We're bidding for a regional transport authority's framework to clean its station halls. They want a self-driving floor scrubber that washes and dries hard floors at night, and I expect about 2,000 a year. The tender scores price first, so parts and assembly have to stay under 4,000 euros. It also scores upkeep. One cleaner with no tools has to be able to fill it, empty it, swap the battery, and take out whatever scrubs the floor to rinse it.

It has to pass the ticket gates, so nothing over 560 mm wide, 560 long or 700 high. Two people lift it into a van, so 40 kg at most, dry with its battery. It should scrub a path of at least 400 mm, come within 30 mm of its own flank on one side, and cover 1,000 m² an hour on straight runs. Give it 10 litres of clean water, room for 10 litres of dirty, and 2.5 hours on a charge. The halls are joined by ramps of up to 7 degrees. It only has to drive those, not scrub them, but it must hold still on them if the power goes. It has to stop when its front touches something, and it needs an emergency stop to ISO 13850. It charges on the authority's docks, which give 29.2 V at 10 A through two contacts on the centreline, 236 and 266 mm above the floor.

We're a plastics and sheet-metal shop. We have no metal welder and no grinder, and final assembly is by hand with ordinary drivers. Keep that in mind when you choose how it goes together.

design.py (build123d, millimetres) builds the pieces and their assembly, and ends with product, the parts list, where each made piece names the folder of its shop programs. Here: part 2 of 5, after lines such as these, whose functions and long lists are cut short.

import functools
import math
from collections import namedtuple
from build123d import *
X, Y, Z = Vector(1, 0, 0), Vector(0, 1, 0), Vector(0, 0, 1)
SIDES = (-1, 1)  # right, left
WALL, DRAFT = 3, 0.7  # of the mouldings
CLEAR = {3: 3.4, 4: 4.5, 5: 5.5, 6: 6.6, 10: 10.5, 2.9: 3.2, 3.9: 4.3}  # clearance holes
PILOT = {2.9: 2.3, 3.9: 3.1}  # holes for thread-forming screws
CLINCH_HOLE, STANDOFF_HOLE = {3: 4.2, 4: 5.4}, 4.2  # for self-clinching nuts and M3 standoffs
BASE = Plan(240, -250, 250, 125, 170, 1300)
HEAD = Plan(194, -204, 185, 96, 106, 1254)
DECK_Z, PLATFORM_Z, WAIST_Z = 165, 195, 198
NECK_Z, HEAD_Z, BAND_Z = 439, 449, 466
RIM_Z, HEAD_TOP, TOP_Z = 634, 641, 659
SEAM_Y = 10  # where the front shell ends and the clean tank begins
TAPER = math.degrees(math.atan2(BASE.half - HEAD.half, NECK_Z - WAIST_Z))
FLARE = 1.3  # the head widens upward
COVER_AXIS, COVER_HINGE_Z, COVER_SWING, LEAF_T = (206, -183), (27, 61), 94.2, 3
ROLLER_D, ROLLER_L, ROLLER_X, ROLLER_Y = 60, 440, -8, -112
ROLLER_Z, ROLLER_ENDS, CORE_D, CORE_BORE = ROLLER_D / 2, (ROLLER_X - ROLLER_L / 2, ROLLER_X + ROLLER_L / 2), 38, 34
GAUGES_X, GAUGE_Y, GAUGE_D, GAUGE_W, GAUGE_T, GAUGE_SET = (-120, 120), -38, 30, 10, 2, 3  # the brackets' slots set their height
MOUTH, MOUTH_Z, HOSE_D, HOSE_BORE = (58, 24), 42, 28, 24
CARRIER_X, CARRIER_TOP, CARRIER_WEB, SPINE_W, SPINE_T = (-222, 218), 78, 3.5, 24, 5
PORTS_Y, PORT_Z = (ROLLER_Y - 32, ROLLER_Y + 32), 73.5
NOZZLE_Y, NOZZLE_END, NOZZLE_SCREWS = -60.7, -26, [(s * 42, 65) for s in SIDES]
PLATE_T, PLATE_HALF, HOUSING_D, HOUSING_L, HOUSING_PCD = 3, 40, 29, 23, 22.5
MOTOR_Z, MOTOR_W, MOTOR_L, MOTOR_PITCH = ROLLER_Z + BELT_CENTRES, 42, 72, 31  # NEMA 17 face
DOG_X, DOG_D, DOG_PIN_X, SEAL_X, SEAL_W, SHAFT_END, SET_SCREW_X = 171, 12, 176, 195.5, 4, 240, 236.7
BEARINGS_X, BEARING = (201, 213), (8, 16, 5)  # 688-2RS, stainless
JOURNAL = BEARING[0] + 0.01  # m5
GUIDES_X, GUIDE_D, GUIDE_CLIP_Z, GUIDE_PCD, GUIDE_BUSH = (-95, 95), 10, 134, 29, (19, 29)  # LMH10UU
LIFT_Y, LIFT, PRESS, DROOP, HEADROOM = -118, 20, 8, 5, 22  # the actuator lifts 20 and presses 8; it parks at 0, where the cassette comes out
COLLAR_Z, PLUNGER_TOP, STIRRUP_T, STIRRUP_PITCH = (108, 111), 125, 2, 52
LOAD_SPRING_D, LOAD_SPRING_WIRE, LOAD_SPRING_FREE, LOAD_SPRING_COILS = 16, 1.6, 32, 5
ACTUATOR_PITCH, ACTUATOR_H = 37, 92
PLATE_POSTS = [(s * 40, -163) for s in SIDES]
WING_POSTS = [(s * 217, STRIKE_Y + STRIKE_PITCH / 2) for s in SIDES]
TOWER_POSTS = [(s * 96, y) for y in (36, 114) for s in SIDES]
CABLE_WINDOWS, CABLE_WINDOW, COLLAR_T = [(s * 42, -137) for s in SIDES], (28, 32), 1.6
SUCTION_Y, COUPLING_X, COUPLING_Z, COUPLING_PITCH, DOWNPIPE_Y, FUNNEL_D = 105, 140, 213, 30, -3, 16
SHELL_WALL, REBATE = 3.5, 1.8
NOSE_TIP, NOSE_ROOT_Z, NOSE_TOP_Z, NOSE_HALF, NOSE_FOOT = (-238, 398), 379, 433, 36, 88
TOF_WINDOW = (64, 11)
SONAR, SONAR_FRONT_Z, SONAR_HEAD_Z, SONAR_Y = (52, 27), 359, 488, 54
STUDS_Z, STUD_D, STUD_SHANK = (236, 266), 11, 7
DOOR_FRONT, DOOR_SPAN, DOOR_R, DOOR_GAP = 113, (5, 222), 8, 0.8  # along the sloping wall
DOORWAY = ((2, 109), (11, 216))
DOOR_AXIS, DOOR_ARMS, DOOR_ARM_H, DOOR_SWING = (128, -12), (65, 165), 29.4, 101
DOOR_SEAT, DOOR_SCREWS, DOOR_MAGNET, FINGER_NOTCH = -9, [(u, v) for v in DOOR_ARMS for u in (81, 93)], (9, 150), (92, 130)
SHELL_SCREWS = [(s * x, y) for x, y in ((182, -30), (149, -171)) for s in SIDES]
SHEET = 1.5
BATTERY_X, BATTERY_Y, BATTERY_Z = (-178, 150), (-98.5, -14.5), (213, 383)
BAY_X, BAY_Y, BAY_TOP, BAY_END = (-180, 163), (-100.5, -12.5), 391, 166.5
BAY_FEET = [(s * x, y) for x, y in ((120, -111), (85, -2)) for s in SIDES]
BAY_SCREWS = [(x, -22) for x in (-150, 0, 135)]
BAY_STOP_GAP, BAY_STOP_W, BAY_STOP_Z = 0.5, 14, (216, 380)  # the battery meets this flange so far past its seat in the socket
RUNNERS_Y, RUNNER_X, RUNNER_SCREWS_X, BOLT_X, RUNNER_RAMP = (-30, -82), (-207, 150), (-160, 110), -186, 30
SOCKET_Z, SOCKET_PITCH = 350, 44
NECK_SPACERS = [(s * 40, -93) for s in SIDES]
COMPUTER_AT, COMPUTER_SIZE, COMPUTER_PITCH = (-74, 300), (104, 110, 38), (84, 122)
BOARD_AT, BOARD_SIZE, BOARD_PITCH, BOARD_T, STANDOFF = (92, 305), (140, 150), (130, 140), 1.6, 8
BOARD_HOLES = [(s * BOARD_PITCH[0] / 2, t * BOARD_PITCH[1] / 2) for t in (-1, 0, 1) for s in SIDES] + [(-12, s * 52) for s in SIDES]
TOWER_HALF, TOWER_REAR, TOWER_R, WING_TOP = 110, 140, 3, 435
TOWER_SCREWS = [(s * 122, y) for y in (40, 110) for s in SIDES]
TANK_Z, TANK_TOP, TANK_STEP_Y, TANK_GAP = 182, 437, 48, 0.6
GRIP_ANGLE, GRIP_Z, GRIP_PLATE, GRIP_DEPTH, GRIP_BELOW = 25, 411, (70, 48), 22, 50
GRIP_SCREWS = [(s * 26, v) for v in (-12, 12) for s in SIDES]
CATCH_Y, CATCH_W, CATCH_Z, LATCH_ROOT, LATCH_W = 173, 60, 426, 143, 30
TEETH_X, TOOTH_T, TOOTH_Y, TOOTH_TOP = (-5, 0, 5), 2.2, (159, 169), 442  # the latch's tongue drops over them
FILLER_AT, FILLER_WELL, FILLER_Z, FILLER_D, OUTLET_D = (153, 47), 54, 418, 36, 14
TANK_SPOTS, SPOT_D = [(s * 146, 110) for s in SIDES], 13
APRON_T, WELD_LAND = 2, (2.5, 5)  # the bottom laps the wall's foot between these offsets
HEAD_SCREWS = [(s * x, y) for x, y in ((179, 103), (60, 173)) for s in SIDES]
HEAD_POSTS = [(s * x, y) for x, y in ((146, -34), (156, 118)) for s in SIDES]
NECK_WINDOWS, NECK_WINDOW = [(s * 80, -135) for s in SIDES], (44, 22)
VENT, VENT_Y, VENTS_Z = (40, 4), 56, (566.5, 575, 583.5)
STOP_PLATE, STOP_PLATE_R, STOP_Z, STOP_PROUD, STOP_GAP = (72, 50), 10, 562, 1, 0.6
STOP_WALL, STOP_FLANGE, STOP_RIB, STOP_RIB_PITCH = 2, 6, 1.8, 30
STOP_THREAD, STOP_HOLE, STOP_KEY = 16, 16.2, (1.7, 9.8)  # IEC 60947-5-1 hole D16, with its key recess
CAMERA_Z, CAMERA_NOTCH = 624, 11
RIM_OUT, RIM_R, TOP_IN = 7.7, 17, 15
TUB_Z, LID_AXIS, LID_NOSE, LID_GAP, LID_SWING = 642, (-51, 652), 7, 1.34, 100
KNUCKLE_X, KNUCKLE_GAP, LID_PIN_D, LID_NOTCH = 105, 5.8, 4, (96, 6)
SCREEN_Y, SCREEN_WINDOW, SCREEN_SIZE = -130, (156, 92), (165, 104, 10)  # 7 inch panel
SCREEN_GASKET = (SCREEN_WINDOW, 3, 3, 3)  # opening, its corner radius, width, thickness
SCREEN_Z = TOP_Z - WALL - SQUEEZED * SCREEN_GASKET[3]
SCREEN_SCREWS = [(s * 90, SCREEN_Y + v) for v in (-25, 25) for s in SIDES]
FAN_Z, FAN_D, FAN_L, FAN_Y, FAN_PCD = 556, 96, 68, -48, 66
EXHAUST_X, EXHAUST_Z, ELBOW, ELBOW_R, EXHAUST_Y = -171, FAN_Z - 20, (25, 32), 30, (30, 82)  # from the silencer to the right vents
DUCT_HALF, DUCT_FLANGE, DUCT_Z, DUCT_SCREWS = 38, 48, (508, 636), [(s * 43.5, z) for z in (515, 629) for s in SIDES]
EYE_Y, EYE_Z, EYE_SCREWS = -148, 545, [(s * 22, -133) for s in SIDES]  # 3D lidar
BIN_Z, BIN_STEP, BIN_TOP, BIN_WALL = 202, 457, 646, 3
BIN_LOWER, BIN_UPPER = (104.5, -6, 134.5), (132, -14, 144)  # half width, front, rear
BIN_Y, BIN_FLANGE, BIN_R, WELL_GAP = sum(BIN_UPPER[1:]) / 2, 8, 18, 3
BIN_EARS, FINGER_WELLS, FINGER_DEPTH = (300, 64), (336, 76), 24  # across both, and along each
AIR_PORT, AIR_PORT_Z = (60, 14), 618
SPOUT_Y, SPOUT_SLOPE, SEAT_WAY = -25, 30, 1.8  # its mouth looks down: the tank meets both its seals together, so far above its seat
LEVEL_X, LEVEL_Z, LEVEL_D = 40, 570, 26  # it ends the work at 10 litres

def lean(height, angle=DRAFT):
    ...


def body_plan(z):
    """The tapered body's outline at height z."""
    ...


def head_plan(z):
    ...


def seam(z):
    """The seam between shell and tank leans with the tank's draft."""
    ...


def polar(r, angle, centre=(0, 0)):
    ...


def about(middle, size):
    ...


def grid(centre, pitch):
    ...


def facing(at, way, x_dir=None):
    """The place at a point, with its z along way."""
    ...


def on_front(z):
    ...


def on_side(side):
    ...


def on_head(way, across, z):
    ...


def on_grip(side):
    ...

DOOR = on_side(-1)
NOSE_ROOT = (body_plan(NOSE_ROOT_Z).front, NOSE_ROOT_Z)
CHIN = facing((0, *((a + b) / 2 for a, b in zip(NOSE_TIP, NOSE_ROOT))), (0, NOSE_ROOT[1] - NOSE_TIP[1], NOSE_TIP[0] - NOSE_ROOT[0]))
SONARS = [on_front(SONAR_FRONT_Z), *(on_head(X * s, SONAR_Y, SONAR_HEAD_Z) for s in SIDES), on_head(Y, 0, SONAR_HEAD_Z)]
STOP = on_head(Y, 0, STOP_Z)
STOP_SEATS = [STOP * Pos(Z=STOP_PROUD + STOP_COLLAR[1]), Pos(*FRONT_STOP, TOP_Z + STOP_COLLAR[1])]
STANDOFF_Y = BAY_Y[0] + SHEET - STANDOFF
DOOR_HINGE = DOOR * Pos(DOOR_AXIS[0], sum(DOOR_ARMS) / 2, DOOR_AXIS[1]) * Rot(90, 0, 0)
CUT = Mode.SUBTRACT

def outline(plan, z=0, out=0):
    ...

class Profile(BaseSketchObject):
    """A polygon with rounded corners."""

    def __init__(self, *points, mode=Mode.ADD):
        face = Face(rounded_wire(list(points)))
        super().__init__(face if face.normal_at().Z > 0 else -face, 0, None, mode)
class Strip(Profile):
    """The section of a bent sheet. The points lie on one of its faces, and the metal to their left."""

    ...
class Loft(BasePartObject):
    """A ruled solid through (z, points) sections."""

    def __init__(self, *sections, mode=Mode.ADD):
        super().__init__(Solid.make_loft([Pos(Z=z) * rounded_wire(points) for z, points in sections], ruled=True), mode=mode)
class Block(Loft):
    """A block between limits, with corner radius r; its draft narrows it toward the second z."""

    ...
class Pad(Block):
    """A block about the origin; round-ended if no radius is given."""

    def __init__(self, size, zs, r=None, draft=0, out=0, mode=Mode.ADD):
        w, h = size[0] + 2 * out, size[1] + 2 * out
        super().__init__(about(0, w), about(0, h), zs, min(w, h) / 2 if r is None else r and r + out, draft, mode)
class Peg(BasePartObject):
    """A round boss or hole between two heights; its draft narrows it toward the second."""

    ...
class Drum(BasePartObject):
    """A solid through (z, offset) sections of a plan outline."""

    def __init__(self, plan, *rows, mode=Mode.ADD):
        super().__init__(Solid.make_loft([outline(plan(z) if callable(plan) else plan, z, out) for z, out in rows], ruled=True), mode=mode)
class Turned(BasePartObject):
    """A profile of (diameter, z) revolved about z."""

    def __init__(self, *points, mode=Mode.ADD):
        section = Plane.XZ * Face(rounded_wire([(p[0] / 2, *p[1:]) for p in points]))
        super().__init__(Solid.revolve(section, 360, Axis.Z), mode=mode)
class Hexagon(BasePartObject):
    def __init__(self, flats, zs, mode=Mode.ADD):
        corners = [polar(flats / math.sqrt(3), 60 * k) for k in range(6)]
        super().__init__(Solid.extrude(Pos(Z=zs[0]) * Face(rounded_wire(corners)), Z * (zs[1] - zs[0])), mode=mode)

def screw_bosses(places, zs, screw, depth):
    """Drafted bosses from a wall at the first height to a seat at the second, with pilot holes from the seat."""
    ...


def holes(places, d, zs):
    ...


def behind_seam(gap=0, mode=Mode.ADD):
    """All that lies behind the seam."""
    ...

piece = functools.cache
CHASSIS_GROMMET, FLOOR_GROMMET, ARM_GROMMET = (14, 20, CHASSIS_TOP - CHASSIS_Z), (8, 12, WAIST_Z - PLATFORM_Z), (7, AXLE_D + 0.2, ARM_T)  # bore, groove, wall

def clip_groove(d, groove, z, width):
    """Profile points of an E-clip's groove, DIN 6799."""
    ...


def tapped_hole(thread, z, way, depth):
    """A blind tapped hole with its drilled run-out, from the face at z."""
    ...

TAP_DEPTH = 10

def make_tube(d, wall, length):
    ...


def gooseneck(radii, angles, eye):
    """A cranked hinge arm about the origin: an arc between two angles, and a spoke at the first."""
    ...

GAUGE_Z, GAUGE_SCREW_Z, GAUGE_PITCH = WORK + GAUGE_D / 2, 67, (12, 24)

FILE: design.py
@piece
def make_gauge_bracket():
    """About the face that its wheel runs on."""
    reach, top, foot = GAUGE_Y + 8, CARRIER_TOP - 2, GAUGE_SCREW_Z - 9
    with BuildPart() as bracket:
        with BuildSketch():
            Strip((0, reach), (0, NOZZLE_Y), (GAUGE_PITCH[1] + 6, NOZZLE_Y), t=GAUGE_T)
        extrude(amount=top)
        with BuildSketch(Plane.YZ):
            Profile((NOZZLE_Y - 1, top), (NOZZLE_Y - 1, foot), (NOZZLE_Y + 9, foot, 2), (GAUGE_Y - 8, GAUGE_Z - 7, 6), (reach, GAUGE_Z - 7, 6), (reach, top, 10))
            with Locations((GAUGE_Y, GAUGE_Z)):
                Circle(4.1 / 2, mode=CUT)
        extrude(amount=50, both=True, mode=Mode.INTERSECT)
        with Locations(*(facing((u, NOZZLE_Y, GAUGE_SCREW_Z), Y) for u in GAUGE_PITCH)):
            Pad((CLEAR[3], CLEAR[3] + 2 * GAUGE_SET), (0, GAUGE_T), mode=CUT)
    return bracket.part


def nozzle_funnel(out, z=0):
    """From the cassette's mouth to the hose; z runs backward from the gasket's seat."""
    length = NOZZLE_END - NOZZLE_Y
    ring = lambda w, h, r: [(s * w / 2, t * h / 2, r) for s, t in ((-1, -1), (1, -1), (1, 1), (-1, 1))]
    neck, end = HOSE_BORE - 0.6 + 2 * out, HOSE_BORE - 1 + 2 * out
    return Loft((z, ring(MOUTH[0] + 2 * out, MOUTH[1] + 2 * out, 6 + out)), (length - 15, ring(neck, neck, neck / 2 - 0.4)), (length, ring(end, end, end / 2 - 0.4)), mode=Mode.PRIVATE)


@piece
def make_suction_nozzle():
    screws = [(x, MOUTH_Z - z) for x, z in NOZZLE_SCREWS]
    with BuildPart() as nozzle:
        Block((-48, 48), (MOUTH_Z - 70, MOUTH[1] / 2 + 4.5), (0, WALL), 4)
        add(nozzle_funnel(2.8))
        with Locations(*screws):
            Peg(7, (WALL, 9), DRAFT)
        holes(screws, PILOT[2.9], (0, 7.5))
        add(nozzle_funnel(0), mode=CUT)
    return nozzle.part


def gasket(size, r, width, thickness):
    with BuildPart() as frame:
        with BuildSketch():
            RectangleRounded(size[0] + 2 * width, size[1] + 2 * width, r + width)
            RectangleRounded(*size, r, mode=CUT)
        extrude(amount=thickness)
    return frame.part


NOZZLE_GASKET = ((MOUTH[0], MOUTH[1] - 2), 6, 5, 5)  # opening, its corner radius, width, thickness


@piece
def make_nozzle_gasket():
    return gasket(*NOZZLE_GASKET)


HOUSING_SCREWS = [polar(HOUSING_PCD / 2, 90 + 120 * k) for k in range(3)]
MOTOR_SCREWS = grid((ROLLER_Y, MOTOR_Z), (MOTOR_PITCH, MOTOR_PITCH))


@piece
def make_drive_plate():
    """Drawn as (y, z). The motor's slots set the belt's tension."""
    wide, top = PLATE_HALF, MOTOR_Z + MOTOR_W / 2 + 2
    flank = [(17, ROLLER_Z - 17, 8), (wide, 58, 6), (wide, CARRIER_TOP + 3, 4), (23, CARRIER_TOP + 10, 3), (23, top, 4)]
    with BuildPart() as plate:
        with BuildSketch():
            Profile(*((ROLLER_Y + y, z, r) for y, z, r in flank), *((ROLLER_Y - y, z, r) for y, z, r in flank[::-1]))
            with Locations((ROLLER_Y, ROLLER_Z)):
                Circle(6.5, mode=CUT)
                with Locations(*HOUSING_SCREWS):
                    Circle(CLEAR[3] / 2, mode=CUT)
            with Locations(*((y, PORT_Z) for y in PORTS_Y)):
                Circle(CLEAR[4] / 2, mode=CUT)
            with Locations((ROLLER_Y, MOTOR_Z)):
                SlotCenterToCenter(2, 22.3, rotation=90, mode=CUT)
            with Locations(*MOTOR_SCREWS):
                SlotCenterToCenter(2, CLEAR[3], rotation=90, mode=CUT)
        extrude(amount=PLATE_T)
    return plate.part


HOUSING_LIP, HOUSING_SEAT, HOUSING_TAP = 13, CARRIER_X[1] - BEARINGS_X[0], 7
HOUSING = [(HOUSING_D - 0.6, 0), (HOUSING_D, 0.3), (HOUSING_D, HOUSING_L - 1), (HOUSING_D - 2, HOUSING_L)]
HOUSING_BORE = [(BEARING[1] + 0.8, 0), (BEARING[1] - 0.01, 0.4), (BEARING[1] - 0.01, HOUSING_SEAT), (HOUSING_LIP, HOUSING_SEAT)]
SEAL_BORE = [(BEARING[1] + 0.8, HOUSING_L), (BEARING[1], HOUSING_L - 0.5), (BEARING[1], CARRIER_X[1] - SEAL_X - SEAL_W), (HOUSING_LIP, CARRIER_X[1] - SEAL_X - SEAL_W)]


@piece
def make_bearing_housing():
    """z runs inward from the drive plate."""
    with BuildPart() as housing:
        Turned(*HOUSING, *SEAL_BORE, *HOUSING_BORE[::-1])
        with Locations(*HOUSING_SCREWS):
            tapped_hole(3, 0, 1, HOUSING_TAP)
    return housing.part


BEARING_SPACER = (10.5, 1.2, BEARINGS_X[1] - BEARINGS_X[0] - BEARING[2])


def make_bearing_spacer():
    return make_tube(*BEARING_SPACER)


SHAFT = [(0, 0), (DOG_D - 3, 0), (DOG_D, 1.5), (DOG_D, SEAL_X - 1 - DOG_X), (10, SEAL_X - 1 - DOG_X), (10, BEARINGS_X[0] - DOG_X),
         (JOURNAL, BEARINGS_X[0] - DOG_X), (JOURNAL, SHAFT_END - DOG_X - 0.5), (BEARING[0] - 1, SHAFT_END - DOG_X), (0, SHAFT_END - DOG_X)]
DIMPLE_D, DIMPLE_DEPTH, DOG_PIN_HOLE = 4.2, 0.8, 2.98


@piece
def make_drive_shaft():
    """z runs outward from the dog's tip."""
    with BuildPart() as shaft:
        Turned(*SHAFT)
        with Locations(facing((0, 0, DOG_PIN_X - DOG_X), Y)):
            Peg(DOG_PIN_HOLE, about(0, DOG_D + 1), mode=CUT)
        with Locations(facing((0, 0, SET_SCREW_X - DOG_X), Y)):  # seat of the pulley's set screw
            seat = BEARING[0] / 2 - DIMPLE_DEPTH
            Turned((0, seat - 0.3 * DIMPLE_D), (DIMPLE_D, seat), (DIMPLE_D, BEARING[0]), (0, BEARING[0]), mode=CUT)
    return shaft.part


GUIDE_L = GUIDE_CLIP_Z - CARRIER_TOP
GUIDE_FIT = GUIDE_D - 0.01  # g6 shafting, hardened for the balls
GUIDE = [(0, 0), (GUIDE_FIT - 0.6, 0), (GUIDE_FIT, 0.3), *clip_groove(GUIDE_FIT, 8, GUIDE_L, 1.1), (GUIDE_FIT, GUIDE_L + 3), (GUIDE_D - 2, GUIDE_L + 4), (0, GUIDE_L + 4)]


@piece
def make_guide_post():
    with BuildPart() as post:
        Turned(*GUIDE)
        tapped_hole(5, 0, 1, TAP_DEPTH)
    return post.part


@piece
def make_lift_stirrup():
    top, foot = COLLAR_Z[1] - CARRIER_TOP, STIRRUP_PITCH / 2 + 8
    with BuildPart() as stirrup:
        with BuildSketch(Plane.XZ):
            Strip((-foot, 0), (-14, 0), (-14, top), (14, top), (14, 0), (foot, 0), t=STIRRUP_T)
        extrude(amount=12, both=True)
        holes([(0, 0)], 10.6, (top, top + STIRRUP_T))
        holes([(x, 0) for x in about(0, STIRRUP_PITCH)], CLINCH_HOLE[4], (0, STIRRUP_T))
    return stirrup.part


PLUNGER_COLLAR = (PLUNGER_TOP - COLLAR_Z[1], PLUNGER_TOP - COLLAR_Z[0])
PLUNGER_L = PLUNGER_COLLAR[1] + 6
PLUNGER = [(CLEAR[4], 0), (9, 0), (10, 0.5), (10, PLUNGER_COLLAR[0]), (20, PLUNGER_COLLAR[0]), (20, PLUNGER_COLLAR[1]), (12, PLUNGER_COLLAR[1]),
           (12, PLUNGER_L - 1), (10, PLUNGER_L), (CLEAR[4], PLUNGER_L)]
LOAD_SPRING = (LOAD_SPRING_D, LOAD_SPRING_WIRE, COLLAR_Z[0] - CARRIER_TOP)


@piece
def make_lift_plunger():
    """Its collar lifts the stirrup, or presses the head down through the spring. A screw from below draws it onto the actuator's rod."""
    with BuildPart() as plunger:
        Turned(*PLUNGER)
    return plunger.part


def make_load_spring():
    return make_tube(*LOAD_SPRING)


# ---------------------------------------------------------------- body: floor, battery bay, tower, front shell, clean tank

ACTUATOR_SCREWS = [(x, LIFT_Y) for x in about(0, ACTUATOR_PITCH)]
RUNNER_SCREWS = [(x, y) for y in RUNNERS_Y for x in RUNNER_SCREWS_X]
COMPUTER_SCREWS, BOARD_SCREWS = grid(COMPUTER_AT, COMPUTER_PITCH), [(BOARD_AT[0] + u, BOARD_AT[1] + v) for u, v in BOARD_HOLES]
FLOOR_NUTS, COUPLING_SCREWS = ACTUATOR_SCREWS + RUNNER_SCREWS + BAY_FEET, [(x, COUPLING_Z) for x in about(COUPLING_X, COUPLING_PITCH)]
FOOT_HOLES = grid((-53, 0), (18, 52))  # in the door bracket
BRACKET_SCREWS = [tuple((DOOR_HINGE * Pos(0, y, z)).position)[::2] for y, z in FOOT_HOLES]
BAY_STANDOFFS = BOARD_SCREWS + COMPUTER_SCREWS + BRACKET_SCREWS
SOCKET_SCREWS = [(y, SOCKET_Z) for y in about(sum(BATTERY_Y) / 2, SOCKET_PITCH)]


@piece
def make_body_floor():
    with BuildPart() as floor:
        with BuildSketch(Plane.XY.offset(PLATFORM_Z)):
            add(Face(outline(BASE, 0, -SHELL_WALL - 0.5)))
            with Locations((0, SEAM_Y - 2)):
                Rectangle(600, 300, align=(Align.CENTER, Align.MIN), mode=CUT)
            with Locations(*CABLE_WINDOWS):
                RectangleRounded(*(size + 2 * COLLAR_T + 1 for size in CABLE_WINDOW), 10, mode=CUT)
            for places, d in (([(0, LIFT_Y)], 14.3), ([(COUPLING_X, DOWNPIPE_Y)], FLOOR_GROMMET[1]), (PLATE_POSTS + WING_POSTS, CLEAR[5]), (FLOOR_NUTS, CLINCH_HOLE[4])):
                with Locations(*places):
                    Circle(d / 2, mode=CUT)
        extrude(amount=WAIST_Z - PLATFORM_Z)
    return floor.part


RUNNER, RUNNER_SINK, BOLT_HOLE = (12, BATTERY_Z[0] - WAIST_Z), 9, 6.5


@piece
def make_battery_runner():
    """Its ramp leads the battery in, and lifts the sprung bolt."""
    height = RUNNER[1]
    toe, crest = about(RUNNER_X[0], lean(height, 90 - RUNNER_RAMP))
    with BuildPart() as runner:
        with BuildSketch(Plane.XZ):
            Profile((toe, 0), (RUNNER_X[1], 0), (RUNNER_X[1], height), (crest, height))
        extrude(amount=RUNNER[0] / 2, both=True)
        with Locations(*((x, 0, height) for x in RUNNER_SCREWS_X)):
            CounterSinkHole(CLEAR[4] / 2, RUNNER_SINK / 2, counter_sink_angle=90)
        holes([(BOLT_X, 0)], BOLT_HOLE, (0, height))
    return runner.part


BAY_FOOT = WAIST_Z + 2 * SHEET


def bay_feet(feet, section):
    for x, y in feet:
        extrude(Plane.YZ.offset(x) * Strip(*section, mode=Mode.PRIVATE), 20, both=True)
    holes(feet, CLEAR[4], (WAIST_Z, WAIST_Z + SHEET))


@piece
def make_bay_wall():
    """It walls the battery off from the recovery tank. Its end flange takes a hard push on the battery off the socket's tab."""
    rear, top, feet = BAY_Y[1], BAY_TOP - SHEET, BAY_FEET[2:]
    stop = BATTERY_X[1] + BAY_STOP_GAP + SHEET
    end = stop - 3 * SHEET
    with BuildPart() as wall:
        with BuildSketch(Plane.YZ.offset(BAY_X[0])):
            Strip((rear, BAY_FOOT), (rear, top), (BAY_SCREWS[0][1] - 6, top))
        extrude(amount=end - BAY_X[0])
        with BuildSketch(Plane.XY.offset(BAY_STOP_Z[0])):
            Strip((stop, rear - BAY_STOP_W), (stop, rear), (end - 5, rear))
        extrude(amount=BAY_STOP_Z[1] - BAY_STOP_Z[0])
        bay_feet(feet, [(rear - SHEET, BAY_FOOT + 5), (rear - SHEET, WAIST_Z), (feet[0][1] + 7, WAIST_Z)])
        holes(BAY_SCREWS, CLINCH_HOLE[3], (top - SHEET, top))
    return wall.part


@piece
def make_battery_bay():
    (front, rear), feet = BAY_Y, BAY_FEET[:2]
    with BuildPart() as bay:
        with BuildSketch(Plane.YZ.offset(BAY_X[0])):
            Strip((rear, BAY_TOP), (front, BAY_TOP), (front, BAY_FOOT))
        extrude(amount=BAY_X[1] - BAY_X[0])
        bay_feet(feet, [(feet[0][1] - 7, WAIST_Z), (front + SHEET, WAIST_Z), (front + SHEET, BAY_FOOT + 5)])
        with BuildSketch(Plane.XZ.offset(-sum(BATTERY_Y) / 2)):  # the end tab carries the battery's socket
            Strip((BAY_END, SOCKET_Z - 22), (BAY_END, BAY_TOP), (BAY_X[1] - 5, BAY_TOP))
        extrude(amount=32, both=True)
        holes(BAY_SCREWS, CLEAR[3], (BAY_TOP - SHEET, BAY_TOP))
        holes(NECK_SPACERS, CLEAR[4], (BAY_TOP - SHEET, BAY_TOP))
        with Locations(Plane.XZ):
            holes(BAY_STANDOFFS, STANDOFF_HOLE, (-front - SHEET, -front))
        with Locations(Plane.YZ):
            holes(SOCKET_SCREWS, CLEAR[3], (BAY_END - SHEET, BAY_END))
            holes([(sum(BATTERY_Y) / 2, SOCKET_Z)], 20, (BAY_END - SHEET, BAY_END))
    return bay.part


TOWER_TOP, WING_DEPTH = HEAD_Z - WALL, 5


@piece
def make_tower():
    """A hat section round the recovery tank. Its wings wall the clean tank off from the battery."""
    half, rear, bend = TOWER_HALF, TOWER_REAR, 2 * SHEET
    edge = lambda z: body_plan(z).half - (WING_DEPTH + bend) / math.cos(math.radians(TAPER))
    with BuildPart() as tower:
        with BuildSketch(Plane.XY.offset(PLATFORM_Z + bend)):
            Strip((260, SEAM_Y), (half, SEAM_Y), (half, rear), (-half, rear), (-half, SEAM_Y), (-260, SEAM_Y), r=TOWER_R)
        extrude(amount=TOWER_TOP - PLATFORM_Z - 2 * bend)
        with BuildSketch(Plane.XZ):
            low, root = WAIST_Z + bend, half + TOWER_R + 6
            flank = [(root, 0), (root, low), (edge(low), low), (edge(WING_TOP), WING_TOP), (root, WING_TOP), (root, 500)]
            Profile(*flank, *((-x, z) for x, z in flank[::-1]))
        extrude(amount=200, both=True, mode=Mode.INTERSECT)
        for side in SIDES:
            for points in ([(half - 22, PLATFORM_Z), (half, PLATFORM_Z), (half, PLATFORM_Z + 8)], [(half + 21, TOWER_TOP), (half - SHEET, TOWER_TOP), (half - SHEET, TOWER_TOP - 8)]):
                with BuildSketch(Plane.XZ.offset(-(SEAM_Y + rear) / 2)):
                    Strip(*((side * x, z) for x, z in points[::side]))
                extrude(amount=49, both=True)
            x, y = WING_POSTS[side > 0]
            with BuildSketch(Plane.YZ.offset(x - side * 4)):
                Strip((y - 8, WAIST_Z), (SEAM_Y, WAIST_Z), (SEAM_Y, WAIST_Z + 8))
            extrude(amount=12, both=True)
            with BuildSketch(Plane(on_side(side) * Pos(0, 225) * Rot(90, 0, 0))):  # the right flange takes the door's magnet; both stop short of the driver's way to the wings' screws
                Strip(*((side * y, depth) for y, depth in [(SEAM_Y, -WING_DEPTH - 8), (SEAM_Y, -WING_DEPTH), (-14, -WING_DEPTH)][::side]))
            extrude(amount=90)
        holes(TOWER_POSTS, CLEAR[5], (PLATFORM_Z, PLATFORM_Z + SHEET))
        holes(WING_POSTS, CLEAR[5], (WAIST_Z, WAIST_Z + SHEET))
        holes(TOWER_SCREWS, CLINCH_HOLE[4], (TOWER_TOP - SHEET, TOWER_TOP))
        with Locations(Plane.XZ):
            holes([(COUPLING_X, COUPLING_Z)], FUNNEL_D + 2.2, (-SEAM_Y, SHEET - SEAM_Y))
            holes(COUPLING_SCREWS, STANDOFF_HOLE, (-SEAM_Y, SHEET - SEAM_Y))
    return tower.part


def nose_body(inset=0):
    """The hood over the floor camera: a wedge whose flanks sweep back into the shell."""
    slope = (body_plan(NOSE_TOP_Z).front - NOSE_TIP[0]) / (NOSE_TOP_Z - NOSE_TIP[1])
    with BuildPart() as nose:
        for z, foot, sunk in ((NOSE_ROOT_Z - 9, NOSE_FOOT, 4), (NOSE_TOP_Z + 2, NOSE_FOOT - 14, 5)):
            front, back = NOSE_TIP[0] + slope * (z - NOSE_TIP[1]) + 1.35 * inset, body_plan(z).front + sunk + 1.1 * inset
            crown, foot = NOSE_HALF - 4 - 0.5 * inset, foot - 0.8 * inset
            with BuildSketch(Plane.XY.offset(z)):
                with BuildLine():
                    Line((-crown, front), (crown, front))
                    Bezier((crown, front), (crown + 16, front), (crown + 0.4 * (foot - crown), back), (foot, back))
                    Polyline((foot, back), (foot, back + 12), (-foot, back + 12), (-foot, back))
                    Bezier((-foot, back), (-crown - 0.4 * (foot - crown), back), (-crown - 16, front), (-crown, front))
                make_face()
        loft(ruled=True)
        split(bisect_by=Plane(CHIN).offset(-inset), keep=Keep.BOTTOM)
    return nose.part


def shell_body(inset=0):
    rows = [(PLATFORM_Z - 1, 0.2 - inset) if inset else (PLATFORM_Z, -1.8), (WAIST_Z, -inset), (NECK_Z - min(inset, WALL), -inset)]
    with BuildPart() as body:
        Drum(body_plan, *rows)
        add(nose_body(inset))
    return body.part


SLIDE_DRAFT = TAPER + DRAFT  # holes in a leaning wall widen outward


def door_outline(out=0, rear=0, front=DOOR_FRONT):
    """In the side wall's plane, with x forward."""
    low, high = DOOR_SPAN[0] - out, DOOR_SPAN[1] + out
    edge = lambda v: -seam((DOOR * Pos(0, v)).position.Z) - rear
    return [(edge(low), low), (front + out, low, DOOR_R + out), (front + out, high, DOOR_R + out), (edge(high), high)]


def doorway(reach=5):
    with BuildPart() as way:
        with Locations(DOOR):
            Loft(*((depth, door_outline(0.5 + lean(depth + REBATE, SLIDE_DRAFT), 6)) for depth in (-REBATE, reach)))
            Block(*DOORWAY, (-SHELL_WALL - 0.5, 1 - REBATE), 5, -SLIDE_DRAFT)
    return way.part


def sonar_hole(place, reach=5):
    draft = abs(math.degrees(math.asin(Plane(place).z_dir.Z))) + DRAFT
    return place * Pad(SONAR, (-SHELL_WALL - 0.5, reach), draft=-draft, out=-1.9, mode=Mode.PRIVATE)


def stud_holes(reach=5):
    return [on_front(z) * Peg(STUD_SHANK + 2 * lean(reach + SHELL_WALL + 0.5, SLIDE_DRAFT), (reach, -SHELL_WALL - 0.5), SLIDE_DRAFT, mode=Mode.PRIVATE) for z in STUDS_Z]


def tof_window(reach=2):
    """Its upper edge is level, so that the floor camera also sees ahead."""
    (half, high), inner = (size / 2 + 0.1 for size in TOF_WINDOW), -SHELL_WALL - 0.3
    rise = 1.03 * (NOSE_ROOT[0] - NOSE_TIP[0]) / (NOSE_TIP[1] - NOSE_ROOT[1])
    ring = lambda e: [(s * (half + 0.03 * e), v, high - 0.1) for s, v in ((-1, -high), (1, -high), (1, high + rise * e), (-1, high + rise * e))]
    return CHIN * Loft((inner, ring(0)), (reach, ring(reach - inner)), mode=Mode.PRIVATE)


@piece
def make_front_shell():
    with BuildPart() as shell:
        add(shell_body())
        add(shell_body(SHELL_WALL), mode=CUT)
        Drum(HEAD, (NECK_Z - WALL - 1, -17), (NECK_Z + 1, -17), mode=CUT)
        with Locations(*SHELL_SCREWS):
            Peg(8.6, (NECK_Z - WALL, NECK_Z - 12), DRAFT)
            Peg(PILOT[3.9] + lean(10.5), (NECK_Z, NECK_Z - 10.5), DRAFT, mode=CUT)
        for x in (-70, 70):  # gussets that stand on the body floor
            with Locations((x, 0)):
                Loft(*((z, [(-t, y0), (t, y0), (t, y1), (-t, y1)]) for z, t, y0, y1 in ((WAIST_Z, 0.8, -246.5, -237), (WAIST_Z + 45, 1.3, -237.6, -236.2))))
        behind_seam(mode=CUT)
        add([doorway(), sonar_hole(SONARS[0]), tof_window(), *stud_holes()], mode=CUT)
    return shell.part


@piece
def make_battery_door():
    """In the side wall's plane, with x forward."""
    lip = -REBATE
    with BuildPart() as door:
        with BuildSketch():
            Profile(*door_outline(front=DOOR_FRONT - DOOR_GAP))  # its front edge needs room to swing out
            with Locations((door_outline()[0][0] - 1, sum(FINGER_NOTCH) / 2)):
                SlotOverall(FINGER_NOTCH[1] - FINGER_NOTCH[0], 14, rotation=90, mode=CUT)
        extrude(amount=lip)
        Block(*((a + DOOR_GAP, b - DOOR_GAP) for a, b in DOORWAY), (lip, -WALL), 4.5)
        screw_bosses(DOOR_SCREWS, (-WALL, DOOR_SEAT), 2.9, 7)
        with Locations(DOOR_MAGNET):
            Peg(11, (-WALL, 0.3 - WING_DEPTH))
            Peg(8.1, (-WING_DEPTH, 3 - WING_DEPTH), mode=CUT)
    return door.part


DOOR_PIN_D, DOOR_PIN_L, DOOR_EYE, DOOR_CRANK, DOOR_LEAF_Y = 5, 30, 4.8, (22, 28), DOOR_SEAT - DOOR_AXIS[1]
DOOR_LEAF_HOLES = [(u - DOOR_AXIS[0], 0) for u, v in DOOR_SCREWS[:2]]


def door_hinge_section():
    """About its axis: x runs forward, y out of the wall."""
    tip, back = DOOR_LEAF_HOLES[0][0] - 5, DOOR_LEAF_Y - LEAF_T
    with BuildSketch() as section:
        add(gooseneck(DOOR_CRANK, (-95, -180), DOOR_EYE))
        Profile((tip, back, 1), (-DOOR_CRANK[0], back), (-DOOR_CRANK[0], DOOR_LEAF_Y, 2), (tip, DOOR_LEAF_Y, 1))
        Circle(DOOR_PIN_D / 2 + 0.15, mode=CUT)
    return section.sketch


@piece
def make_door_hinge():
    with BuildPart() as hinge:
        extrude(door_hinge_section(), DOOR_ARM_H / 2, both=True)
        with Locations(Plane.XZ):
            holes(DOOR_LEAF_HOLES, CLEAR[2.9], (-DOOR_LEAF_Y, LEAF_T - DOOR_LEAF_Y))
    return hinge.part


BRACKET_L, FOOT_X, FOOT_T = DOOR_ARMS[1] - DOOR_ARMS[0] - DOOR_PIN_L, -STANDOFF_Y - DOOR_AXIS[0], 4


def door_bracket_section():
    """About the hinge's axis: a foot for the bay's standoffs, and a stem that ends in a screw port."""
    toe = FOOT_HOLES[0][0] - 6
    with BuildSketch() as section:
        Profile((FOOT_X, toe, 1), (FOOT_X + FOOT_T, toe, 1), (FOOT_X + FOOT_T, FOOT_X, 4), (2, -2), (-2, 2), (FOOT_X, FOOT_X + FOOT_T, 4))
        Circle(DOOR_EYE)
        Circle(3.3 / 2, mode=CUT)
    return section.sketch


@piece
def make_door_bracket():
    with BuildPart() as bracket:
        extrude(door_bracket_section(), BRACKET_L / 2, both=True)
        for side in SIDES:
            Peg(4, (side * BRACKET_L / 2, side * (BRACKET_L / 2 - TAP_DEPTH)), mode=CUT)
        with Locations(Plane.YZ):
            holes(FOOT_HOLES, CLEAR[3], (FOOT_X, FOOT_X + FOOT_T))
    return bracket.part


STUD_GRIP = SHELL_WALL + 0.2  # the terminal is clamped on the brass, not on the shell

STUD = [(0, -STUD_GRIP), (STUD_SHANK - 0.6, -STUD_GRIP), (STUD_SHANK, 0.3 - STUD_GRIP), (STUD_SHANK, 0), (STUD_D, 0), (STUD_D, 7, 4), (0, 7)]
STUD_TAP = 6


@piece
def make_charging_stud():
    with BuildPart() as stud:
        Turned(*STUD)
        tapped_hole(3, -STUD_GRIP, 1, STUD_TAP)
    return stud.part


def grip_recess(side, grow=0, reach=30):
    """Open at the top; it widens outward and upward, for draft."""
    half, floor = GRIP_PLATE[0] / 2 + 0.4 + grow, -GRIP_DEPTH - grow
    ring = lambda e: [(-half - e + 0.8, -GRIP_BELOW - grow - 2 * e, 3 + grow), (half + e - 0.8, -GRIP_BELOW - grow - 2 * e, 3 + grow), (half + e + 0.8, 60), (-half - e - 0.8, 60)]
    return on_grip(side) * Loft((floor, ring(0)), (reach, ring(lean(reach - floor))), mode=Mode.PRIVATE)


def tank_notch(grow, zs):
    """The room that the tank leaves for the tower."""
    half, rear = (size + 1.5 + grow + (zs[1] - WAIST_Z) * lean(1) for size in (TOWER_HALF, TOWER_REAR))
    return Block((-half, half), (-100, rear), zs[::-1], TOWER_R + 6 + grow, DRAFT, mode=Mode.PRIVATE)


def tank_body(inset=0):
    """The clean tank's outer body, or the room inside it."""
    with BuildPart() as body:
        if inset:
            foot = -WELD_LAND[1] * inset / WALL
            Drum(body_plan, (WAIST_Z - 2, foot), (WAIST_Z, foot), (WAIST_Z + 12, -1.05 * inset), (TANK_TOP - inset, -1.05 * inset))
        else:
            Drum(body_plan, (WAIST_Z, 0), (TANK_TOP - 1.5, 0), (TANK_TOP, -1.5))
        behind_seam(TANK_GAP + inset, mode=Mode.INTERSECT)
        add([tank_notch(inset, (TANK_Z, NECK_Z)), *(grip_recess(side, inset) for side in SIDES)], mode=CUT)
        Block(about(0, CATCH_W + 2 * inset), (CATCH_Y - inset, 230), (NECK_Z, CATCH_Z - inset), 3 + inset, 1.5, mode=CUT)
        with Locations(FILLER_AT):
            Peg(FILLER_WELL + 2 * inset, (NECK_Z, FILLER_Z - inset), 1.5, mode=CUT)
    return body.part


TANK_OUTLET = facing((COUPLING_X, seam(COUPLING_Z) + TANK_GAP, COUPLING_Z), (0, -1, lean(1, 0.55)))


def tank_outlet(reach=5):
    return TANK_OUTLET * Peg(OUTLET_D, (reach, -WALL - 1), mode=Mode.PRIVATE)


GRIP_SEAT, GRIP_BASE = -8, (GRIP_PLATE[0] - 2, 36)


@piece
def make_clean_tank():
    with BuildPart() as apron:  # it hangs round the platform, and ends at the deck's side blocks
        Drum(BASE, (TANK_Z, -0.7), (TANK_Z + 2, -0.25), (WAIST_Z, 0))
        Drum(BASE, (TANK_Z - 1, 0.2 - APRON_T), (WAIST_Z, -APRON_T), mode=CUT)
        behind_seam(TANK_GAP, mode=Mode.INTERSECT)
        Block((-300, 300), (-300, TANK_STEP_Y), (TANK_Z - 1, PLATFORM_Z + 0.5), draft=2, mode=CUT)
    with BuildPart() as tank:
        add(tank_body())
        add([tank_body(WALL), tank_outlet()], mode=CUT)
        holes([FILLER_AT], FILLER_D, (FILLER_Z - WALL, FILLER_Z))
        holes(TANK_SPOTS, SPOT_D, (TANK_TOP - 0.5, TANK_TOP))
        with Locations(*((x, 0) for x in TEETH_X)):  # a ramp of 30 degrees ahead, square behind
            Loft(*((z, [(-t, y0), (t, y0), (t, y1), (-t, y1)]) for z, t, y0, y1 in ((TANK_TOP, TOOTH_T / 2, *TOOTH_Y), (TOOTH_TOP, TOOTH_T / 2 - 0.1, TOOTH_Y[1] - 1.3, TOOTH_Y[1] - 0.05))))
        add(apron.part)
    return tank.part


@piece
def make_grip_base():
    """Welded to the floor of a recess, so that no screw enters the tank."""
    top = 2.4 - GRIP_DEPTH
    with BuildPart() as base:
        Pad(GRIP_BASE, (-GRIP_DEPTH, top), 5)
        screw_bosses(GRIP_SCREWS, (top, GRIP_SEAT), 2.9, GRIP_SEAT - top)
    return base.part


@piece
def make_tank_bottom():
    with BuildPart() as bottom:
        with BuildSketch(Plane.XY.offset(PLATFORM_Z)):
            add(Face(outline(BASE, 0, -WELD_LAND[0])))
            with Locations((0, SEAM_Y + TANK_GAP)):
                Rectangle(600, 300, align=(Align.CENTER, Align.MAX), mode=CUT)
            RectangleRounded(2 * TOWER_HALF + 3, 2 * TOWER_REAR + 3, TOWER_R + 3, mode=CUT)
        extrude(amount=WAIST_Z - PLATFORM_Z)
    return bottom.part


GRIP_R, GRIP_CLAMP = round(body_plan(GRIP_Z).rear_r), 2


def grip_body(inset=0):
    return Pos(Z=-GRIP_R) * Rot(90, 0, 0) * Peg(2 * (GRIP_R - inset), (-50, 50), mode=Mode.PRIVATE)


@piece
def make_tank_grip():
    """The fingers reach behind it from below."""
    with BuildPart() as grip:
        Pad(GRIP_PLATE, (GRIP_SEAT - 1, 1), 2, 1)
        add(grip_body(), mode=Mode.INTERSECT)
        add(grip_body(WALL), mode=CUT)
        with Locations(*GRIP_SCREWS):
            Peg(9, (-4.6, GRIP_SEAT), 1)
            Peg(6.2, (1, GRIP_SEAT + GRIP_CLAMP), 1, mode=CUT)
            Peg(CLEAR[2.9], (GRIP_SEAT, GRIP_SEAT + GRIP_CLAMP), mode=CUT)
    return grip.part


# ---------------------------------------------------------------- head

LATCH_Z, LATCH_TIP, LATCH_EYE, LATCH_LIFT = (NECK_Z, NECK_Z + 2), CATCH_Y + 7, 17, 7.5


@piece
def make_neck():
    """The head's floor. Its black rim shows as the groove, and a tongue at the rear drops over the clean tank's teeth: they pull in its own plane, and can't lift it."""
    under, half = HEAD_Z - WALL, LATCH_W / 2
    with BuildPart() as neck:
        Drum(HEAD, (NECK_Z, -3), (HEAD_Z, -3.2))
        Drum(HEAD, (NECK_Z - 1, -5.7), (under, -5.9), mode=CUT)
        with Locations(*SHELL_SCREWS, *HEAD_SCREWS, *EYE_SCREWS):
            Peg(8.6, (under, NECK_Z), DRAFT)
        with Locations(*SHELL_SCREWS):
            Peg(CLEAR[3.9] + 0.2, (HEAD_Z, NECK_Z), 0.6, mode=CUT)
        holes(HEAD_SCREWS, PILOT[3.9], (HEAD_Z, NECK_Z))
        holes(EYE_SCREWS, PILOT[2.9], (HEAD_Z, NECK_Z + 1.5))
        holes(TOWER_SCREWS + HEAD_POSTS + NECK_SPACERS, CLEAR[4], (under, HEAD_Z))
        Block(about(0, 2 * BIN_LOWER[0] + 5), (BIN_LOWER[1] - 2.5, BIN_LOWER[2] + 2.5), (under, HEAD_Z), BIN_R, mode=CUT)
        with Locations(*NECK_WINDOWS):
            Pad(NECK_WINDOW, (under, HEAD_Z), mode=CUT)
        Block((-half - 2, half + 2), (LATCH_ROOT, 200), (under, HEAD_Z), mode=CUT)
        Block((-half - 2, half + 2), (CATCH_Y, 200), (under, NECK_Z - 1), draft=-DRAFT, mode=CUT)
        Block((-half - 16, half + 16), (LATCH_ROOT - 3, LATCH_ROOT), (under, NECK_Z), draft=DRAFT)
        with BuildSketch(Plane.YZ):
            Profile((LATCH_ROOT - 1, LATCH_Z[0]), (LATCH_TIP - 2, LATCH_Z[0]), (LATCH_TIP, LATCH_Z[0] + 1.2), (LATCH_TIP, LATCH_Z[1]), (LATCH_ROOT - 1, LATCH_Z[1]))
        extrude(amount=half, both=True)
        Block(about(0, LATCH_EYE), (TOOTH_Y[0] + 1, TOOTH_Y[1] + 0.3), LATCH_Z, 1, mode=CUT)
    return neck.part


def band_window():
    """The cut-out in the head shell that the black band fills."""
    return Block((-300, 300), (-300, SEAM_Y + 2), (HEAD_TOP + 40, BAND_Z), draft=DRAFT, mode=Mode.PRIVATE)


def vents(side, reach=5):
    return [on_head(X * side, VENT_Y, z) * Pad(VENT, (-WALL - 0.5, reach), 1, -FLARE - DRAFT, -0.1, mode=Mode.PRIVATE) for z in VENTS_Z]


def stop_window(reach=5):
    return STOP * Pad(STOP_PLATE, (-WALL - 0.5, reach), STOP_PLATE_R, -2, STOP_GAP, mode=Mode.PRIVATE)


def stop_hole(zs):
    """Its recess takes the switch's key, and with it the twist that releases the stop."""
    with BuildPart() as hole:
        Peg(STOP_HOLE, zs)
        Block(about(0, STOP_KEY[0]), (0, STOP_KEY[1]), zs)
    return hole.part


@piece
def make_stop_cup():
    """Its floor is the orange plate that fills the shell's window and carries the emergency stop. Its flange is solvent-cemented behind the shell."""
    floor, back = STOP_PROUD - WALL, -2 * WALL
    with BuildPart() as cup:
        Pad(STOP_PLATE, (STOP_PROUD, -WALL), STOP_PLATE_R, -4)
        fillet(cup.edges().group_by(Axis.Z)[-1], 1.2)
        Pad(STOP_PLATE, (back, -WALL), STOP_PLATE_R, 2, STOP_FLANGE)
        Pad(STOP_PLATE, (back, floor), STOP_PLATE_R, 2, -STOP_WALL, mode=CUT)
        fillet(cup.edges().filter_by_position(Axis.Z, floor - 0.1, floor + 0.1), STOP_WALL / 2)
        with GridLocations(STOP_RIB_PITCH, 0, 2, 1):
            Pad((STOP_RIB, STOP_PLATE[1] - STOP_WALL), (floor, back), 0, DRAFT)
        add(stop_hole((floor, STOP_PROUD)), mode=CUT)
    return cup.part


LIP_Z, FLANGE_IN = 443, 20


@piece
def make_head_shell():
    flange = HEAD_Z + WALL
    with BuildPart() as shell:
        Drum(head_plan, (LIP_Z, 0), (HEAD_TOP, 0))
        Drum(head_plan, (flange, -WALL), (HEAD_TOP + 1, -WALL), mode=CUT)
        Drum(HEAD, (LIP_Z - 1, -2.4), (HEAD_Z, -2.7), mode=CUT)
        Block((-300, 300), (-300, SEAM_Y), (LIP_Z - 1, HEAD_Z), draft=2, mode=CUT)
        Drum(HEAD, (LIP_Z, -FLANGE_IN), (flange + 1, -FLANGE_IN), mode=CUT)
        holes(SHELL_SCREWS + HEAD_SCREWS, CLEAR[3.9], (HEAD_Z, flange))
        add([band_window(), stop_window(), *map(sonar_hole, SONARS[1:]), *vents(-1), *vents(1)], mode=CUT)
    return shell.part


BAND_IN, BAND_END = WALL + 0.2, SEAM_Y + 10


def band_ends():
    return Block((-300, 300), (BAND_END - 2.3, 300), (HEAD_TOP + 30, HEAD_Z - 1), draft=DRAFT, mode=Mode.PRIVATE)


def camera_notch():
    r = CAMERA_NOTCH / 2
    with BuildPart() as notch:
        with Locations(Plane.XZ):
            Loft(*((y, [(-r, CAMERA_Z - r, r - 0.1), (r, CAMERA_Z - r, r - 0.1), (r + 0.7, HEAD_TOP + 30), (-r - 0.7, HEAD_TOP + 30)]) for y in (190, 206)))
    return notch.part


@piece
def make_band():
    """Tinted, and clear to the 3D lidar's infrared."""
    foot = HEAD_Z + WALL
    with BuildPart() as band:
        Drum(head_plan, (foot, -BAND_IN), (HEAD_TOP, -BAND_IN))
        Drum(head_plan, (foot + WALL, -BAND_IN - WALL), (HEAD_TOP + 1, -BAND_IN - WALL), mode=CUT)
        Drum(HEAD, (foot - 1, -17), (foot + WALL + 1, -17), mode=CUT)
        holes(SHELL_SCREWS, CLEAR[3.9], (foot, foot + WALL))
        add([band_ends(), camera_notch()], mode=CUT)
    return band.part


def rim_body(inset=0):
    with BuildPart() as body:
        Drum(HEAD, (RIM_Z - inset, RIM_OUT - inset + 0.02 * inset), (TOP_Z - inset, RIM_OUT - inset - 0.4))
        fillet(body.edges().group_by(Axis.Z)[-1], RIM_R - inset)
    return body.part


@piece
def make_rim():
    with BuildPart() as rim:
        add(rim_body())
        add(rim_body(WALL), mode=CUT)
        Drum(HEAD, (RIM_Z, 0.3 - TOP_IN), (TOP_Z + 1, 0.3 - TOP_IN), mode=CUT)
    return rim.part


TUB_FRONT, WELL_Z = LID_AXIS[0] - LID_NOSE - LID_GAP, HEAD_Z + 0.5


def tub_body(out=0):
    """The recess under the lid, with the well of the recovery tank below it and room for the fingers under the tank's ears."""
    half, front, rear = (size + way * (WELL_GAP + out) for size, way in zip(BIN_UPPER, (1, -1, 1)))
    top = TOP_Z - WALL if out == WALL else TOP_Z + 1
    with BuildPart() as tub:
        Drum(HEAD, (TUB_Z - out, out - TOP_IN - WALL - 0.3), (top, out - TOP_IN - WALL - 0.05))
        Block((-300, 300), (TUB_FRONT - out, 300), (top, TUB_Z - out - 1), draft=DRAFT, mode=Mode.INTERSECT)
        Block((-half, half), (front, rear), (TUB_Z, WELL_Z - (WALL - out)), BIN_R + WELL_GAP + out, DRAFT)
        with Locations((0, BIN_Y)):
            Pad(FINGER_WELLS, (TUB_Z, TUB_Z - FINGER_DEPTH - out), 10, DRAFT, out)
    return tub.part


def duct_notch():
    """For the fan's duct, and in the floor of the recess for the tank's spout. Turned round, the tank stands on its spout, and the lid stays open."""
    with BuildPart() as notch:
        Block(about(0, 2 * DUCT_FLANGE + 6), (FAN_Y, 0), (HEAD_Z - 10, TUB_Z - WALL), draft=DRAFT)
        Block(about(0, SPOUT_W + 8), (SPOUT_TIP - 3, 0), (TUB_Z - WALL, TUB_Z + 1), draft=DRAFT)
    return notch.part


SPOUT = facing((0, SPOUT_Y, AIR_PORT_Z), (0, *polar(1, 180 + SPOUT_SLOPE)))
SPOUT_W, SPOUT_H = (size + 2 * BIN_WALL for size in AIR_PORT)
SPOUT_TIP = SPOUT_Y - lean(SPOUT_H / 2, SPOUT_SLOPE)
LEVEL_REACH = WELL_GAP + WALL - 0.3  # its face lies as close to the tank as the ribs do
LEVEL = facing((LEVEL_X, BIN_UPPER[2] + WELL_GAP + WALL - lean(TUB_Z - LEVEL_Z), LEVEL_Z), Y - Z * lean(1)) * Pos(Z=-LEVEL_REACH)


def level_hole(reach=LEVEL_REACH + 2):
    return LEVEL * Peg(LEVEL_D + 0.4, (LEVEL_REACH - WALL - 0.5, reach), -2, mode=Mode.PRIVATE)


def hinge_hole(d, xs):
    return facing((0, *LID_AXIS), X) * Peg(d, xs, mode=Mode.PRIVATE)


SCREEN_SEAT, LID_HOLE = SCREEN_Z - 8, LID_PIN_D + 0.2


def lug_hole(side):
    """Beside the lug it is wide enough for the pin's head."""
    near, far = (side * x for x in about(KNUCKLE_X, KNUCKLE_GAP))
    return hinge_hole(LID_HOLE, (near, far)) + hinge_hole(7.4, (far, side * 250))


def lid_lug(x):
    (y, z), r = LID_AXIS, LID_NOSE - WALL - 0.3
    with BuildPart() as lug:
        with BuildSketch(Plane.YZ.offset(x)):
            Profile((y - r - 0.15, TUB_Z), (y - r, z + r, r - 0.1), (y + 5, z + r, 4), (y + 16, TUB_Z))
        extrude(amount=KNUCKLE_GAP, both=True)
        Block(about(x, KNUCKLE_GAP - 0.5), about(y, 40), (TUB_Z, TOP_Z), draft=DRAFT, mode=Mode.INTERSECT)
    return lug.part


@piece
def make_top_deck():
    under = TOP_Z - WALL
    with BuildPart() as deck:
        Drum(HEAD, (under - WALL, 5 - TOP_IN), (under, 5 - TOP_IN))  # the rim is bonded to this ledge
        Drum(HEAD, (under - WALL - 1, -TOP_IN - 2.5), (under, -TOP_IN - 2.5), mode=CUT)
        for side in SIDES:
            Block((side * 170, side * 200), about(LID_AXIS[0], 12), (under - WALL, under), mode=CUT)
        Drum(HEAD, (under, -TOP_IN), (TOP_Z, -TOP_IN))
        add(tub_body(WALL))
        for x in (-120, 120):
            Block(about(x, 1.8), (-165, TUB_FRONT - 1), (under, under - 9), draft=DRAFT)
        screw_bosses(SCREEN_SCREWS, (under, SCREEN_SEAT), 2.9, under - SCREEN_SEAT + 0.5)
        with Locations((0, SCREEN_Y)):
            Pad(SCREEN_WINDOW, (TOP_Z, under), 3, 30, 1.2, mode=CUT)
        holes(HEAD_POSTS, CLEAR[4], (TUB_Z - WALL, TUB_Z))
        add([tub_body(), duct_notch(), level_hole(), STOP_SEATS[1] * stop_hole((-WALL - 1, 0))], mode=CUT)
        for side in SIDES:
            add(lid_lug(side * KNUCKLE_X))
            with Locations((side * 70, BIN_UPPER[2])):  # these ribs hold the tank against the duct's gasket
                Loft(*((z, [(-t, y), (t, y), (t, 2.5 + WELL_GAP - lean(TUB_Z - z)), (-t, 2.5 + WELL_GAP - lean(TUB_Z - z))])
                       for z, t, y in ((WELL_Z, 2.2, 0.3 - lean(BIN_TOP - WELL_Z)), (TUB_Z - 14, 0.8, 0.3 - lean(BIN_TOP - TUB_Z + 14)), (TUB_Z - 2, 0.65, WELL_GAP + 0.2))))
            add(lug_hole(side), mode=CUT)
    return deck.part


@piece
def make_screen_gasket():
    """It keeps what gathers in the screen's recess out of the head."""
    return gasket(*SCREEN_GASKET)


LID_IN = TOP_IN + WALL + 0.9


@piece
def make_lid():
    y, z = LID_AXIS
    with BuildPart() as lid:
        Drum(HEAD, (TUB_Z, -LID_IN - 0.2), (TOP_Z - WALL, -LID_IN), (TOP_Z - 1, -LID_IN), (TOP_Z, -LID_IN - 1))
        Drum(HEAD, (TUB_Z - 1, -LID_IN - 1.8), (TOP_Z - WALL, -LID_IN - 2), mode=CUT)
        with BuildSketch(Plane.YZ):  # the rib round its edge stops short of the hinge
            Profile((y - LID_NOSE, TOP_Z + 1), (y - LID_NOSE, TOP_Z - WALL), (y + 14, TOP_Z - WALL), (y + 30, TUB_Z - 1), (300, TUB_Z - 1), (300, TOP_Z + 1))
        extrude(amount=300, both=True, mode=Mode.INTERSECT)
        Block((-300, 300), (y - 20, y), (z, TOP_Z + 2), mode=CUT)
        with BuildSketch(Plane.YZ):  # the front edge is round about the hinge
            with Locations(LID_AXIS):
                Circle(LID_NOSE)
                Circle(LID_NOSE - WALL, mode=CUT)
                Rectangle(LID_NOSE, LID_NOSE, align=(Align.MAX, Align.MIN), mode=Mode.INTERSECT)
        extrude(amount=HEAD.half - LID_IN - 1, both=True)
        for side in SIDES:  # each knuckle is a fork round a lug of the deck
            for x in about(side * KNUCKLE_X, KNUCKLE_GAP + WALL):
                with BuildSketch(Plane.YZ.offset(x)):
                    Profile((y - 5.5, z + 1), (y - 5.4, z - 5.5, 5), (y + 5, z - 5.5, 5), (y + 20, TOP_Z - WALL + 0.5), (y - 3.5, TOP_Z - WALL + 0.5))
                extrude(amount=WALL / 2, both=True)
            Block(about(side * KNUCKLE_X, KNUCKLE_GAP), (y - 20, y), (z - 1, TOP_Z + 1), mode=CUT)
        with Locations((0, HEAD.rear - LID_IN)):
            Pad((LID_NOTCH[0], 2 * LID_NOTCH[1]), (TUB_Z - 1, TOP_Z + 1), 5, DRAFT, mode=CUT)
        add(hinge_hole(LID_HOLE, (-200, 200)), mode=CUT)
    return lid.part


HEAD_POST = (10, TUB_Z - WALL - HEAD_Z)


@piece
def make_head_post():
    with BuildPart() as post:
        Hexagon(HEAD_POST[0], (0, HEAD_POST[1]))
        tapped_hole(4, 0, 1, TAP_DEPTH)
        tapped_hole(4, HEAD_POST[1], -1, TAP_DEPTH)
    return post.part


BRACKET_T = 2
FAN_SCREWS = [polar(FAN_PCD / 2, 90 + 120 * k + 60, (0, FAN_Z)) for k in range(3)]


@piece
def make_fan_bracket():
    y = NECK_SPACERS[0][1]
    with BuildPart() as bracket:
        with BuildSketch(Plane.YZ):
            Strip((y - 8, HEAD_Z), (FAN_Y + BRACKET_T, HEAD_Z), (FAN_Y + BRACKET_T, DUCT_Z[1]), t=BRACKET_T)
        extrude(amount=DUCT_FLANGE + 1, both=True)
        holes(NECK_SPACERS, CLEAR[4], (HEAD_Z, HEAD_Z + BRACKET_T))
        with Locations(Plane.XZ):
            for places, d in (([(0, FAN_Z)], 36), (FAN_SCREWS, CLEAR[4]), (DUCT_SCREWS, CLEAR[2.9])):
                holes(places, d, (-FAN_Y - BRACKET_T, -FAN_Y))
    return bracket.part


DUCT_DEPTH, DUCT_WALL = 28.5, 2
DUCT_GASKET = ((AIR_PORT[0] - 6, AIR_PORT[1] - 1), 3, 8, 3)
DUCT = facing((0, FAN_Y + BRACKET_T, 0), Y, -X)
GASKET_SEAT = SPOUT * Pos(Z=DUCT_GASKET[3] - polar(SEAT_WAY, SPOUT_SLOPE)[1]) * Rot(180, 0, 0)


def duct_body(inset=0):
    with BuildPart() as body:
        Block(about(0, 2 * (DUCT_HALF - inset)), (DUCT_Z[0] + inset, DUCT_Z[1] - inset), (-inset, DUCT_DEPTH - inset), 7 - inset, 1)
        split(bisect_by=Plane(DUCT.inverse() * GASKET_SEAT).offset(-inset), keep=Keep.BOTTOM)
    return body.part


@piece
def make_fan_duct():
    """It leads from the tank's air port to the fan's eye; z runs backward from the fan bracket."""
    with BuildPart() as duct:
        add(duct_body())
        Block(about(0, 2 * DUCT_FLANGE), (DUCT_Z[0] + 2, DUCT_Z[1] - 2), (0, DUCT_WALL), 4)
        add(duct_body(DUCT_WALL), mode=CUT)
        with Locations(*DUCT_SCREWS):
            Peg(7, (DUCT_WALL, 9), DRAFT)
        holes(DUCT_SCREWS, PILOT[2.9], (0, 9))
        with Locations((0, GASKET_SEAT.position.Z)):
            Pad((DUCT_GASKET[0][0], DUCT_GASKET[0][1] - 1), (DUCT_WALL + 2, DUCT_DEPTH), 3, DRAFT, mode=CUT)
    return duct.part


@piece
def make_duct_gasket():
    return gasket(*DUCT_GASKET)


EXHAUST = on_head(-X, VENT_Y, VENTS_Z[1]) * Pos(Z=-WALL) * Rot(180, 0, 0)  # on the shell's inner face: y runs down, z inward
EXHAUST_WALL, EXHAUST_FLANGE, EXHAUST_STEPS = 2, 3, ((-14, 18), (-3, 44))  # the top and the depth of its two parts
EXHAUST_FOOT = VENTS_Z[1] - EXHAUST_Z + 23
ELBOW_END = facing((EXHAUST_X, EXHAUST_Y[0], EXHAUST_Z), -Y)


def exhaust_body(inset=0):
    with BuildPart() as body:
        for top, depth in EXHAUST_STEPS:
            e = inset + (0.6 if depth < 20 else 0)
            Block(about(0, EXHAUST_Y[1] - EXHAUST_Y[0] - 2 * e), (top + inset, EXHAUST_FOOT - e), (-inset, depth - inset), 4 - inset, DRAFT)
    return body.part


def exhaust_inlet(reach=5):
    return EXHAUST.inverse() * ELBOW_END * Peg(ELBOW[1] - 0.4, (reach, -EXHAUST_WALL - 1.5), mode=Mode.PRIVATE)


@piece
def make_exhaust_box():
    """Bonded over the right vents, it leads the damp air out of the head."""
    with BuildPart() as box:
        add(exhaust_body())
        Block(about(0, EXHAUST_Y[1] - EXHAUST_Y[0] + 2), (EXHAUST_STEPS[0][0] - EXHAUST_FLANGE, EXHAUST_FOOT + EXHAUST_FLANGE), (0, EXHAUST_WALL), 4)
        add([exhaust_body(EXHAUST_WALL), exhaust_inlet()], mode=CUT)
    return box.part


EYE_BOLTS = [(x, EYE_Z) for x in about(0, 48)] + [(x, CAMERA_Z) for x in about(0, 14)]


@piece
def make_sensor_bracket():
    with BuildPart() as bracket:
        with BuildSketch(Plane.YZ):
            Strip((EYE_Y, CAMERA_Z + 11), (EYE_Y, HEAD_Z), (EYE_SCREWS[0][1] + 8, HEAD_Z), t=BRACKET_T)
        extrude(amount=32, both=True)
        holes(EYE_SCREWS, CLEAR[2.9], (HEAD_Z, HEAD_Z + BRACKET_T))
        with Locations(Plane.XZ):
            holes(EYE_BOLTS, CLEAR[3], (-EYE_Y - BRACKET_T, -EYE_Y))
    return bracket.part


# ---------------------------------------------------------------- recovery tank


def bin_body(inset=0):
    with BuildPart() as body:
        for (half, front, rear), zs in ((BIN_LOWER, (BIN_STEP + 2 * BIN_WALL, BIN_Z + inset)), (BIN_UPPER, (BIN_TOP + inset, BIN_STEP + inset))):
            Block(about(0, 2 * (half - inset)), (front + inset, rear - inset), zs, BIN_R - inset, DRAFT)
    return body.part


def air_port(reach=20):
    return facing((0, BIN_UPPER[1] + BIN_WALL + 1, AIR_PORT_Z), -Y) * Pad(AIR_PORT, (0, reach + BIN_WALL), 4, -DRAFT, mode=Mode.PRIVATE)


def spout():
    with BuildPart() as tube:
        with Locations(facing((0, BIN_UPPER[1] + 1.5, AIR_PORT_Z), -Y)):
            Pad(AIR_PORT, (0, 25), 4, DRAFT, BIN_WALL + 0.2)
        split(bisect_by=Plane(SPOUT), keep=Keep.BOTTOM)
    return tube.part


RISER_Z = BIN_Z + BIN_WALL
